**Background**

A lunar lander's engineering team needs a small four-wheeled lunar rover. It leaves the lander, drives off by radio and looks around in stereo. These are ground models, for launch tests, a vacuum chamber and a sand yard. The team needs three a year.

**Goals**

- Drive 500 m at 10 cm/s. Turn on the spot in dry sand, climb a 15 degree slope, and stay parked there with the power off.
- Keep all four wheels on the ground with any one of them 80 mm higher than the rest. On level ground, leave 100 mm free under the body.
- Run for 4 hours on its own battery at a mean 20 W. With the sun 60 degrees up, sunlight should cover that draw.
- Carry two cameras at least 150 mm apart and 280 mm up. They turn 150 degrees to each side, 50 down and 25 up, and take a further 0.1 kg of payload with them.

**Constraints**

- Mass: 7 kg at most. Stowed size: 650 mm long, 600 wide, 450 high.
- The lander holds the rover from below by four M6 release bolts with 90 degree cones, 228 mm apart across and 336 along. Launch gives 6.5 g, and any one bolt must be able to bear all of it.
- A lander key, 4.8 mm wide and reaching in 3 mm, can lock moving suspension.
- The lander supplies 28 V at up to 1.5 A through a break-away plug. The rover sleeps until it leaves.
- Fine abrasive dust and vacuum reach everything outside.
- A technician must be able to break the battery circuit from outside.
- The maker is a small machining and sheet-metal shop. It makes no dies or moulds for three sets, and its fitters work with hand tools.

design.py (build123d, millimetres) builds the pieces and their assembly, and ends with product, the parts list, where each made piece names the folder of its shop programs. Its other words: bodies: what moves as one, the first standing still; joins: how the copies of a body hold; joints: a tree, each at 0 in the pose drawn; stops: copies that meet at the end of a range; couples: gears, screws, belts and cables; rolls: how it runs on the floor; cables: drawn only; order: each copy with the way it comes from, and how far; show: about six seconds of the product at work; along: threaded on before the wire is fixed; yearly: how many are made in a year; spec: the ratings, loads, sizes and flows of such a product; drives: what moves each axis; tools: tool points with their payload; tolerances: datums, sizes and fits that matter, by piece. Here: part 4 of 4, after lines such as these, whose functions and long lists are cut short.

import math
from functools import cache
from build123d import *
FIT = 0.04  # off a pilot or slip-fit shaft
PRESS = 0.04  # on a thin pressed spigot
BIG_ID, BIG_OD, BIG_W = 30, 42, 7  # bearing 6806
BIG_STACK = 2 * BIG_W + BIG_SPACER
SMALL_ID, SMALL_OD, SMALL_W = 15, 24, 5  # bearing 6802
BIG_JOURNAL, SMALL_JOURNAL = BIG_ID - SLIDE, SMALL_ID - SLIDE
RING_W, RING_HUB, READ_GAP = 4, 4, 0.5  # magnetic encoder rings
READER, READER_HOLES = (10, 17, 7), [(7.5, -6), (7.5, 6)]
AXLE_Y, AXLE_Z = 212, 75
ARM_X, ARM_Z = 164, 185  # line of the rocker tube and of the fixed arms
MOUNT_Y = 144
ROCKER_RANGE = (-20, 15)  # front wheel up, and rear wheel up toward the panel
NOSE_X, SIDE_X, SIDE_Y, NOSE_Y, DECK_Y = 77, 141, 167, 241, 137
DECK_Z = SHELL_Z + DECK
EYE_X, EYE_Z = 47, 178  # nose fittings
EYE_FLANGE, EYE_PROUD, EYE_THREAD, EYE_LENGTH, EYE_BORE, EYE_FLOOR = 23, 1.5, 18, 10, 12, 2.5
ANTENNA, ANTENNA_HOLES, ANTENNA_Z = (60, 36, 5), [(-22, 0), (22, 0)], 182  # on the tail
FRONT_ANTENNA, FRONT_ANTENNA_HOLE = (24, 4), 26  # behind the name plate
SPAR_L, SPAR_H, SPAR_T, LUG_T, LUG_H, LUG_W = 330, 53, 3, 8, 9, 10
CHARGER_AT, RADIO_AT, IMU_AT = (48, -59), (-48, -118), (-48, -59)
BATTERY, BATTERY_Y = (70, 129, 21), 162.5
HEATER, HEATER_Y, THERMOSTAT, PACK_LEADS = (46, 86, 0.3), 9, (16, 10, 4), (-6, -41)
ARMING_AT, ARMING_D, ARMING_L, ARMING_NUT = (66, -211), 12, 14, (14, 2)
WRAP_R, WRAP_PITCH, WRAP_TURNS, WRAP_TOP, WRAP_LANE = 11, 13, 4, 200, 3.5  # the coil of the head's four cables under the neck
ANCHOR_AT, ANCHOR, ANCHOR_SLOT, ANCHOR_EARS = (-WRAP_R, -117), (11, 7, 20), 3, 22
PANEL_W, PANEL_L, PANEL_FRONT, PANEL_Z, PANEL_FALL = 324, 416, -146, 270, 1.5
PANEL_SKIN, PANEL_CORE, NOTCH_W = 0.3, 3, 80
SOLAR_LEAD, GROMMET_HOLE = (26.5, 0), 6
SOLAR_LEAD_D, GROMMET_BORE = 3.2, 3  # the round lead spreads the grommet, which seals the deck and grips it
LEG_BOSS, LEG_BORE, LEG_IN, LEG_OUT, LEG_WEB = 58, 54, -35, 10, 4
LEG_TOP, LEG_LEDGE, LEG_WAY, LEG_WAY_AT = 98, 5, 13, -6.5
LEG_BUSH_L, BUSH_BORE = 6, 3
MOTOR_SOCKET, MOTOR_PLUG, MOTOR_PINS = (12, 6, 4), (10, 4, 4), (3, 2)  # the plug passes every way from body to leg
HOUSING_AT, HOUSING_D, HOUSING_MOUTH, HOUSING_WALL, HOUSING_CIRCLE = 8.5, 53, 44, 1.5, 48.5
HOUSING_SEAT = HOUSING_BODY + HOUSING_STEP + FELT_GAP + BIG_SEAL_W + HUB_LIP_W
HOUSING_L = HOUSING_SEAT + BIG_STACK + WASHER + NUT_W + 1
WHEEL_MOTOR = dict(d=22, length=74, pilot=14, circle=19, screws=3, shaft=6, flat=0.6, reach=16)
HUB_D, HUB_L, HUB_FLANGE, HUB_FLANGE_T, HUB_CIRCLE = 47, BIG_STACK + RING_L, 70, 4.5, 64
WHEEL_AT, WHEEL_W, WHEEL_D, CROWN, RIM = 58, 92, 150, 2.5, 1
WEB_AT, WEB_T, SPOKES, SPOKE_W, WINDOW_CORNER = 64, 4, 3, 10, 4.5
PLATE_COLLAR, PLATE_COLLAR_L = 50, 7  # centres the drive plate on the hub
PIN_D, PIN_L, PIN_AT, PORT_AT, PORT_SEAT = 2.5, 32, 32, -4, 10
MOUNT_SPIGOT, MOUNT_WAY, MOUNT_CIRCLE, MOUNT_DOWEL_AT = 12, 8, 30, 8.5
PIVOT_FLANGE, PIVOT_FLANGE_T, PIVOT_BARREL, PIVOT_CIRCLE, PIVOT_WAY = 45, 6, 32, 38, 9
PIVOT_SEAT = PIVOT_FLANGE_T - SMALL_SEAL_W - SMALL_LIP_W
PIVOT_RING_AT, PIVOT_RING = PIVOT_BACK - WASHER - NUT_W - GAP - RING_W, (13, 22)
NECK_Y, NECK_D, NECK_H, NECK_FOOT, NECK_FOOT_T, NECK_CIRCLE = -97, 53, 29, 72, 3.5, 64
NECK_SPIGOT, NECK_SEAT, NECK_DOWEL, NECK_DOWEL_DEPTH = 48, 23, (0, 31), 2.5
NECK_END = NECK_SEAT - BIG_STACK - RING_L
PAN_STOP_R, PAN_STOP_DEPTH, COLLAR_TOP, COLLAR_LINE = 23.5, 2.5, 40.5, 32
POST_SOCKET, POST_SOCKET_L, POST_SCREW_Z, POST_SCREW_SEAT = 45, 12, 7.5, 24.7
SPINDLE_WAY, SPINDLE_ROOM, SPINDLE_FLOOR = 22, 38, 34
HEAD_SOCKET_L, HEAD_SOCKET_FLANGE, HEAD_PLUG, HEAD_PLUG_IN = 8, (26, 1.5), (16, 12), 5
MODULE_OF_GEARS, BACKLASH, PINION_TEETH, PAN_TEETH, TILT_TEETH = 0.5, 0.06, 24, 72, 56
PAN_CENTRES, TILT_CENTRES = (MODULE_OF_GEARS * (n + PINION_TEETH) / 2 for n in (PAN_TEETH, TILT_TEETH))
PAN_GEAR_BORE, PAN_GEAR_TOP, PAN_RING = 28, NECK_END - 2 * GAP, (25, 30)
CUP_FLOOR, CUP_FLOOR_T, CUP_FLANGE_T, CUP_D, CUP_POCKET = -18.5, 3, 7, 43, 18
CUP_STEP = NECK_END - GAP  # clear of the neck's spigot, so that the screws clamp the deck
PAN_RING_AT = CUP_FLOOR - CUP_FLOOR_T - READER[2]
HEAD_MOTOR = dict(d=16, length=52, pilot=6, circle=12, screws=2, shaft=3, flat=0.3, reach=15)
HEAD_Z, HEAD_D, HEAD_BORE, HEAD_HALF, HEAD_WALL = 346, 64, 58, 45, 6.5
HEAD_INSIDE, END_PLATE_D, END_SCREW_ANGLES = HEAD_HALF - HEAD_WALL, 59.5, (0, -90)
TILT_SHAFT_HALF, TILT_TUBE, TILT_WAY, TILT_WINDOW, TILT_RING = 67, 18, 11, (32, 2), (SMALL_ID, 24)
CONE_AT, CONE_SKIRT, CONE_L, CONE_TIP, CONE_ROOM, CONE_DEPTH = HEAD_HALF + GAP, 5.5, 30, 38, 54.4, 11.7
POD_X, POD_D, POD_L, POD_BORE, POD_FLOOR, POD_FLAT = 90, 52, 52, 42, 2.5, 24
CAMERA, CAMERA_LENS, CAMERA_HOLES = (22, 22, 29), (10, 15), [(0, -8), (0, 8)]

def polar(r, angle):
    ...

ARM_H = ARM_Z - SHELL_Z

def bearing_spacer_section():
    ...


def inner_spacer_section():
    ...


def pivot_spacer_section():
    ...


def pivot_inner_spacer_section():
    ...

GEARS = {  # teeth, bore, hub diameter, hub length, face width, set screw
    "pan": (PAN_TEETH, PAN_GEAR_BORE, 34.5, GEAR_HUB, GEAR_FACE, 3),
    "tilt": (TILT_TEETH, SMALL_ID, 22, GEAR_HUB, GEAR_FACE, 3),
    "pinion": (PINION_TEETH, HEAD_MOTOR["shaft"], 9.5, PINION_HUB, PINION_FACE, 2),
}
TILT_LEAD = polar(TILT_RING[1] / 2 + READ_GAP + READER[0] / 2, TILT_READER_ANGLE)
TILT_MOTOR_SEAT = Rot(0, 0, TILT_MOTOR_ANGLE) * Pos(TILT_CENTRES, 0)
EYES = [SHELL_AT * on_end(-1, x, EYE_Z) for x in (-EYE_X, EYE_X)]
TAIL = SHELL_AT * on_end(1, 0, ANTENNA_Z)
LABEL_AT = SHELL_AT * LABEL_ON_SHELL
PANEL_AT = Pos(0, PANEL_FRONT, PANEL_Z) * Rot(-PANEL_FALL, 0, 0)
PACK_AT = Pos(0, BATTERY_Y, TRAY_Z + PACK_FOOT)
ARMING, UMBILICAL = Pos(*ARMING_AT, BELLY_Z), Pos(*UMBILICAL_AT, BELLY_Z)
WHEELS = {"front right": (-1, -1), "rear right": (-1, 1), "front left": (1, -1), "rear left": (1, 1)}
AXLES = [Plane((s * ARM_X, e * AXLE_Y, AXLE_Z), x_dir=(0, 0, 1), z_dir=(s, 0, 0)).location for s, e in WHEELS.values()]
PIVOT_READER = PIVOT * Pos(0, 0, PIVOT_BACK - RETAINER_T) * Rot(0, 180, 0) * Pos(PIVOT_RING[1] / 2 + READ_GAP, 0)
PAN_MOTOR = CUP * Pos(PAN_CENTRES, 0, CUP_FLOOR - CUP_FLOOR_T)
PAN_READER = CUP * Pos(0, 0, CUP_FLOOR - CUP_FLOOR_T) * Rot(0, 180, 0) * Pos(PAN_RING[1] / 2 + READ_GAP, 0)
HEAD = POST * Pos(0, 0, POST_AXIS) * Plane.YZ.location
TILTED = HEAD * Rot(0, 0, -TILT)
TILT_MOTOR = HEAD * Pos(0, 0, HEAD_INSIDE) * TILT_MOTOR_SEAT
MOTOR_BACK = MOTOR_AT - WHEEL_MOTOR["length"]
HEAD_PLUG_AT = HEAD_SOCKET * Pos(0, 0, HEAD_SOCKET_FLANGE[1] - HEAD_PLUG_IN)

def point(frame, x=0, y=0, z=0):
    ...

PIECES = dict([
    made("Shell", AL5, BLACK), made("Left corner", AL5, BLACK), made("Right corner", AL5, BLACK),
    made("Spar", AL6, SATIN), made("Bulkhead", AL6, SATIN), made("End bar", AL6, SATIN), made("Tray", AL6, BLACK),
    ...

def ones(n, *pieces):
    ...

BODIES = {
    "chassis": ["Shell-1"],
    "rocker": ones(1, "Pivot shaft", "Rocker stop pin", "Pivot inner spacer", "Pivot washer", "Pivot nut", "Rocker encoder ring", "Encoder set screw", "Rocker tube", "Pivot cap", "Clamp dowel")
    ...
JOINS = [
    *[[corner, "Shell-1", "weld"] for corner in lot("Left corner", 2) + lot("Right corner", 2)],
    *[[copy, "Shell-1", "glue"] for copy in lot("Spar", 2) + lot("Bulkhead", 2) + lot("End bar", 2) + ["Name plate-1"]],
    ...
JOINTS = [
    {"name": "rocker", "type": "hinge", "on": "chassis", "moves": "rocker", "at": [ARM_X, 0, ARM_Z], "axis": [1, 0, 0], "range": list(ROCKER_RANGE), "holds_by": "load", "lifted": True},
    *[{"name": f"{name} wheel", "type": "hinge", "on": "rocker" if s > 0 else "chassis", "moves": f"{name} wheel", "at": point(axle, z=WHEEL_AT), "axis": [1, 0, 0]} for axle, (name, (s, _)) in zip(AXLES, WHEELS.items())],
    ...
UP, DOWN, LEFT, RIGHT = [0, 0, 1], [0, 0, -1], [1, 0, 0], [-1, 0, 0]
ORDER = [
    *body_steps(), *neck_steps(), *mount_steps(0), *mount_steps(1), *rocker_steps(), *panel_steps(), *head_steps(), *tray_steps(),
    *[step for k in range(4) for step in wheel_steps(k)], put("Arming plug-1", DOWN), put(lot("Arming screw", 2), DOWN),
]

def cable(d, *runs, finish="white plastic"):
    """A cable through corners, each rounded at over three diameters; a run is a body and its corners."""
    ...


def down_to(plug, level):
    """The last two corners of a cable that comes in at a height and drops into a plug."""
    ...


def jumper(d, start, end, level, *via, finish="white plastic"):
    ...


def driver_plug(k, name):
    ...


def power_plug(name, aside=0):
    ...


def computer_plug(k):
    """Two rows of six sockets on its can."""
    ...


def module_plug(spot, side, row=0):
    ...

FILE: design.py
def wheel_cable(k):
    """Three phases and five Hall wires: from the plug on the motor up the leg, along the arm or tube, and in through the mount or pivot."""
    s, e = list(WHEELS.values())[k]
    inner = s * (ARM_X - 4)
    start = point(AXLES[k], x=MOTOR_PLUG[0] / 2, z=MOTOR_BACK - MOTOR_SOCKET[2] - MOTOR_PLUG[2] / 2)
    leg = [start, *[point(AXLES[k], x=x, z=LEG_WAY_AT) for x in (LEG_TOP - 2 * LEG_BUSH_L, LEG_TOP)], (inner, e * AXLE_Y, ARM_Z), (inner, e * (AXLE_Y - PIN_AT - 4), ARM_Z)]
    plug = driver_plug((0, 2, 3, 5)[k], "motor")
    if s < 0:
        return cable(3, ("chassis", *leg, (-ARM_X, e * MOUNT_Y, ARM_Z), (plug[0], e * MOUNT_Y, ARM_Z), *down_to(plug, ARM_Z)))
    z = ARM_Z + 1.6 * e
    return cable(3, ("rocker", *leg, (ARM_X, 0, z), (SIDE_X + PIVOT_RING_AT - RING_HUB, 0, z)), ("chassis", (80, 0, z), (80, e * 70, z), *down_to(plug, z)))


def head_cable(d, runs, x, y):
    """Down through the head tube's hole and the post, to the head's plug."""
    foot = point(HEAD_PLUG_AT, x, y, HEAD_PLUG[1])
    return cable(d, *runs, ("head", (*foot[:2], HEAD_Z - HEAD_D / 2), foot))


def wrap_cable(k, d, level, plug):
    """From the head's socket down the spindle, round the coil and out through the anchor. The coil takes the pan by bending."""
    def round_axis(r, angle, z, fall):
        x, y = polar(r, angle)
        return ["chassis", [x, NECK_Y + y, z], list(Vector(*polar(1, angle + 90), -fall).normalized())]

    x, y = polar(WRAP_LANE, 45 + 90 * k)
    straight = [[body, [x, NECK_Y + y, z], DOWN] for body, z in (("head", DECK_Z + SPINDLE_FLOOR - HEAD_SOCKET_L), ("chassis", DECK_Z + CUP_FLOOR))]
    eighths, fall = 8 * WRAP_TURNS - 2 * k, WRAP_PITCH / (2 * math.pi * WRAP_R)
    coil = [round_axis(WRAP_R, 180 + 90 * k + 45 * n, WRAP_TOP - min(n, eighths - 0.5) * WRAP_PITCH / 8, fall * (n < eighths)) for n in range(eighths + 1)]
    end, rise = coil[-1][1], ANCHOR_AT[1] - 24.5 + 3.5 * k
    out = cable(d, ("chassis", end, (end[0], rise, end[2]), (end[0], rise, level), *down_to(plug, level)))
    return {**out, "through": straight + [round_axis(WRAP_R, 90 + 90 * k, WRAP_TOP + 10, 1)] + coil + out["through"][1:]}


# Supply rails, all from the battery (25.2 V, 29.4 V full, 6 A), which the charger fills from the solar cells (18 V, 1.7 A) or from the umbilical (28 V, 1.5 A):
#   charge: the charger steps the cells' voltage up, and the umbilical's down or up. The pack's thermistor goes to the charger, which charges from 0 to 45 C only; the computer reads it and can stop it over I2C.
#     Its output runs over the power board and the arming plug's second pair of contacts, then through a diode and a 3 A fuse to the battery. The arming cable has four wires.
#   battery rail: battery -> 5 A fuse on the power board -> arming plug -> heater, logic switch and motor switch. The plug is main switch and stop.
#   heater, 0.2 A, on a 0.5 A fuse: its thermostat keeps the pack over 5 C, with the computer on or off.
#   5 V, 2 A: computer, and through it cameras, lamp, encoders, radio and inertial unit. Its switch stays open while the lander's loop in the umbilical is shut,
#     and the armed rover then draws under 0.2 mA; it wakes when the loop opens or the plug breaks away. The umbilical's last pair is a serial line to the computer.
#   motor rail, 25.2 V, 3 A peak: its switch closes only while the computer's watchdog holds its enable line. Two bus cables, each on a 2 A fuse,
#     take it to three driver boards each, with I2C, so a short leaves computer and radio alive. Each driver board makes its own 5 V for its Hall sensors.
#     The I2C lines run at 5 V; the power board shifts them to the computer's 3.3 V.
# On the power board only the two bus cables share a kind of plug, and they have one pin-out: no other lead fits another's socket.
# Driver boards 1 and 3: right wheels; 4 and 6: left wheels (0.6 A each at most); 2: tilt; 5: pan (0.3 A each at most). One cable a motor, with its Hall wires.
# The three encoders, three cameras and the lamp each have a cable to the computer. There are no brakes and no fan.
# Cables between shell and tray have a service loop of 150, laced to the bulkheads' eyes, so that the tray can be lowered to unplug them; they are drawn without it
CABLES = [
    *[wheel_cable(k) for k in range(4)],
    *[head_cable(3, [("cameras", point(TILTED, z=s * (POD_X - CAMERA[0] / 2)), point(TILTED, z=s * 3))], s * 3, 0) for s in (1, -1)],
    head_cable(2.5, [("head", point(TILT_MOTOR, z=-HEAD_MOTOR["length"]), point(TILT_MOTOR, z=-HEAD_MOTOR["length"] - 14), point(HEAD, 14, -12, -28), point(HEAD, 4.5, -16, 0))], 0, 4.5),
    head_cable(2, [("head", point(HEAD, *TILT_LEAD, -HEAD_HALF), point(HEAD, *TILT_LEAD, -25), point(HEAD, -4.5, -16, 0))], 0, -4.5),
    wrap_cable(0, 2, 174, computer_plug(1)), wrap_cable(1, 3, 178, computer_plug(2)), wrap_cable(2, 3, 182, computer_plug(3)), wrap_cable(3, 2.5, 188, driver_plug(1, "motor")),
    jumper(2.5, point(PAN_MOTOR, z=-HEAD_MOTOR["length"]), driver_plug(4, "motor"), 160, (72, -85)),
    cable(2, ("chassis", point(PAN_READER, 4, 0, READER[2]), (*point(PAN_READER, 4)[:2], 184), *down_to(computer_plug(0), 184))),
    cable(2, ("chassis", point(PIVOT_READER, 4, 0, READER[2]), point(PIVOT_READER, 4, 0, 45), (62, -120, 176), *down_to(computer_plug(5), 176))),
    *[cable(2, ("chassis", point(eye, z=-EYE_FLOOR - length), point(eye, z=-38), *down_to(computer_plug(k), EYE_Z))) for eye, length, k in zip(EYES, (22, 14), (7, 10))],
    *[jumper(3.2, power_plug(f"{side} bus"), driver_plug(k, plug), 174) for side, k, plug in (("right", 2, "bus out"), ("left", 5, "bus in"))],
    *[jumper(3.2, driver_plug(k + 1, far), driver_plug(k, near), 168) for ks, far, near in (((0, 1), "bus in", "bus out"), ((3, 4), "bus out", "bus in")) for k in ks],
    *[jumper(2, point(PACK_AT, PACK_LEADS[0] - 8 + x, PACK_LEADS[1], BATTERY[2]), power_plug("battery", x), 182, finish=f"{colour} plastic") for x, colour in ((-2, "red"), (2, "black"))],
    jumper(2, point(PACK_AT, PACK_LEADS[0] + 10, PACK_LEADS[1], BATTERY[2]), module_plug(CHARGER_AT, 0, 1), 176),
    jumper(2, point(PACK_AT, 0, HEATER_Y, BATTERY[2] + THERMOSTAT[2]), power_plug("heater"), 180, finish="red plastic"),
    jumper(3, module_plug(CHARGER_AT, 1), power_plug("charger"), 180, finish="red plastic"), jumper(2, module_plug(CHARGER_AT, 1, -1), computer_plug(11), 166),
    jumper(2.5, point(UMBILICAL, 2, 2, ARMING_L), module_plug(CHARGER_AT, -1, -1), 191, (-30, -205), (36, -140), finish="red plastic"),
    jumper(2, point(UMBILICAL, -2, 2, ARMING_L), power_plug("stow"), 163, (-64, -30)), jumper(2, point(UMBILICAL, 0, -2.5, ARMING_L), computer_plug(9), 167, (-20, -212)),
    cable(SOLAR_LEAD_D, ("chassis", point(PANEL_AT, SOLAR_LEAD[0], SOLAR_LEAD[1] - PANEL_FRONT, PANEL_CORE + 2 * PANEL_SKIN), (*SOLAR_LEAD, 188), *down_to(module_plug(CHARGER_AT, -1), 188)), finish="red plastic"),
    jumper(3, point(ARMING, z=ARMING_L), power_plug("arming"), 171, (64, -20)),
    jumper(3, power_plug("computer"), computer_plug(4), 171, (34, -20), (34, -125)),
    jumper(2, module_plug(RADIO_AT, 1), computer_plug(6), 168), jumper(2, module_plug(IMU_AT, 0), computer_plug(8), 178),
    cable(2, ("chassis", point(TAIL), point(TAIL, z=-30), (-55, 120, ANTENNA_Z), *down_to(module_plug(RADIO_AT, -1), ANTENNA_Z)), finish="copper"),
    cable(2, ("chassis", point(LABEL_AT, z=-FRONT_ANTENNA[1]), point(LABEL_AT, z=-38), *down_to(module_plug(RADIO_AT, -1, -1), point(LABEL_AT, z=-38)[2])), finish="copper"),
]


def held(*rounds, faces=(), pilots=()):
    """Round features, each a diameter, a station along the piece's Z and its band; faces, each a diameter, a station and plus or minus; reamed pilots, each a point on its axis."""
    features = [{"at": [d / 2, 0, z], "size": band} for d, z, band in rounds] + [{"at": [0, d / 2, z], "place": band} for d, z, band in faces]
    return {"general": "ISO 2768-mK", "features": features + [{"at": at, "size": "H7", "position": 0.05} for at in pilots]}


def faced(section_of):
    """A spacer: its length from its first face."""
    box = section_of().bounding_box()
    return {**held(faces=[(2 * box.center().X, box.max.Z, 0.01)]), "datums": [[0, box.center().X, 0]]}


TOLERANCES = {
    "Drive housing": held((BIG_JOURNAL, HOUSING_SEAT + BIG_W / 2, "h6"), (HOUSING_D - FIT, 1, "h7"), (WHEEL_MOTOR["pilot"], HOUSING_L - 1, "H7")),
    "Hub": held((BIG_OD, BIG_W / 2, "JS7"), (HUB_D - FIT, BIG_STACK - 2, "h7")), "Wheel": held((HUB_D, WEB_AT - WHEEL_AT + WEB_T / 2, "H7")), "Drive plate": held((HUB_D, -PLATE_COLLAR_L / 2, "H7")),
    "Leg cap": held((LEG_BORE + PRESS, 2, "js6")), "Leg": held((LEG_BORE, LEG_IN + 2, "H6"), (HOUSING_D, HOUSING_AT + 0.5, "H7")),
    "Bearing spacer": faced(bearing_spacer_section), "Inner spacer": faced(inner_spacer_section), "Pivot spacer": faced(pivot_spacer_section), "Pivot inner spacer": faced(pivot_inner_spacer_section),
    "Pivot shaft": held((SMALL_JOURNAL, PIVOT_SEAT - SMALL_W / 2, "h6"), (PIVOT_RING[0] - FIT, PIVOT_RING_AT, "h7")),
    "Pivot housing": held((SMALL_OD, PIVOT_SEAT - SMALL_W / 2, "H7"), (PIVOT_BARREL - FIT, -LUG_T / 2, "h7")),
    "Mount": held((MOUNT_SPIGOT - FIT, -SPAR_T, "h7")), "Spar": held(pilots=[[y, ARM_H, SPAR_T / 2] for y in (-MOUNT_Y, 0, MOUNT_Y)]),
    "Neck": held((BIG_OD, NECK_SEAT - BIG_W / 2, "H7"), (NECK_SPIGOT - FIT, NECK_END / 2, "h7")),
    "Pan spindle": held((BIG_JOURNAL, NECK_SEAT - BIG_W / 2, "h6"), (POST_SOCKET - FIT, COLLAR_TOP + 2, "h7"), (PAN_GEAR_BORE - FIT, PAN_GEAR_TOP - 2, "h7"), (PAN_RING[0] - FIT, PAN_RING_AT, "h7")),
    "Pan cup": held((NECK_SPIGOT, CUP_STEP / 2, "H7"), pilots=[[PAN_CENTRES, 0, CUP_FLOOR - 1]]), "Head post": held((POST_SOCKET, 2, "H7")),
    **{name: held((GEARS[kind][1], GEARS[kind][3] + 2, "H7")) for name, kind in (("Pan gear", "pan"), ("Tilt gear", "tilt"), ("Pinion", "pinion"))},
    "Tilt shaft": held(*[(d, s * z, band) for s in (-1, 1) for d, z, band in ((SMALL_JOURNAL, HEAD_INSIDE + SMALL_W / 2, "h6"), (SMALL_ID - FIT, TILT_SHAFT_HALF - 2, "h7"))]),
    "Head tube": held((SMALL_OD, -HEAD_INSIDE - SMALL_W / 2, "H7"), (END_PLATE_D, HEAD_HALF - 1, "H7")), "Pod cone": held((SMALL_ID, CONE_DEPTH + 2, "H7")),
    "End plate": held((SMALL_OD, SMALL_W / 2, "H7"), (END_PLATE_D - FIT, HEAD_WALL - 1, "h7"), pilots=[point(TILT_MOTOR_SEAT, z=1)]),
}

product = {
    "name": "Four-wheeled lunar micro rover",
    "yearly": 3,
    "pieces": PIECES,
    "bodies": BODIES,
    "joins": JOINS,
    "joints": JOINTS,
    "stops": [{"joint": "rocker", "at": end, "between": ["Rocker stop pin-1", "Pivot housing-1"]} for end in ROCKER_RANGE],
    "couples": [
        {"follows": "pan pinion", "drive": "pan", "ratio": -PAN_TEETH / PINION_TEETH, "between": ["Pinion-1", "Pan gear-1"]},
        {"follows": "tilt pinion", "drive": "tilt", "ratio": -TILT_TEETH / PINION_TEETH, "between": ["Pinion-2", "Tilt gear-1"]},
    ],
    # A wheel's motor gives 12 mN m for good and 15 at its driver's 0.6 A; through 370:1 at 49% that is 2.2 and 2.7 N m, of which felt and seal take 0.2
    "drives": [
        *[{"joint": f"{name} wheel", "by": ones(k + 1, "Wheel motor", "Wheel motor shaft"), "rated": 1.6, "peak": 2.4, "speed": 76} for k, name in enumerate(WHEELS)],
        {"joint": "pan", "by": ones(1, "Head motor", "Head motor shaft"), "rated": 0.3, "peak": 0.6, "speed": 20},
        {"joint": "tilt", "by": ones(2, "Head motor", "Head motor shaft"), "rated": 0.25, "peak": 0.5, "speed": 20},
    ],
    "tools": [{"on": "Tilt shaft-1", "at": point(HEAD), "payload_kg": 0.1}],
    "rolls": {"along": [0, -1, 0], "wheels": [[f"{name} wheel", f"Wheel-{k + 1}"] for k, name in enumerate(WHEELS)]},
    "cables": CABLES,
    "tolerances": TOLERANCES,
    "order": ORDER,
    "show": [
        {"move": {"roll": 250}, "seconds": 2.5},
        {"move": {"pan": -110, "tilt": -10}, "seconds": 1.5},
        {"move": {"tilt": -55}, "seconds": 1},
        {"move": {"pan": 70, "tilt": 10}, "seconds": 2},
        {"move": {"rocker": -12}, "seconds": 1},
        {"move": {"rocker": 0, "pan": 0, "tilt": 0, "roll": 400}, "seconds": 1.5},
    ],
    "spec": {
        "grams": 7000,
        "volts": 25.2, "watts": 20, "run_hours": 4, "hot": {"Battery heater-1": 25},
        # At launch the rover stands on its four hold-downs with the rocker keyed; 6.5 g on all its mass is put on a single one
        "loads": [{"on": "Hold-down socket-1", "newtons": 510, "way": DOWN}],
    },
}
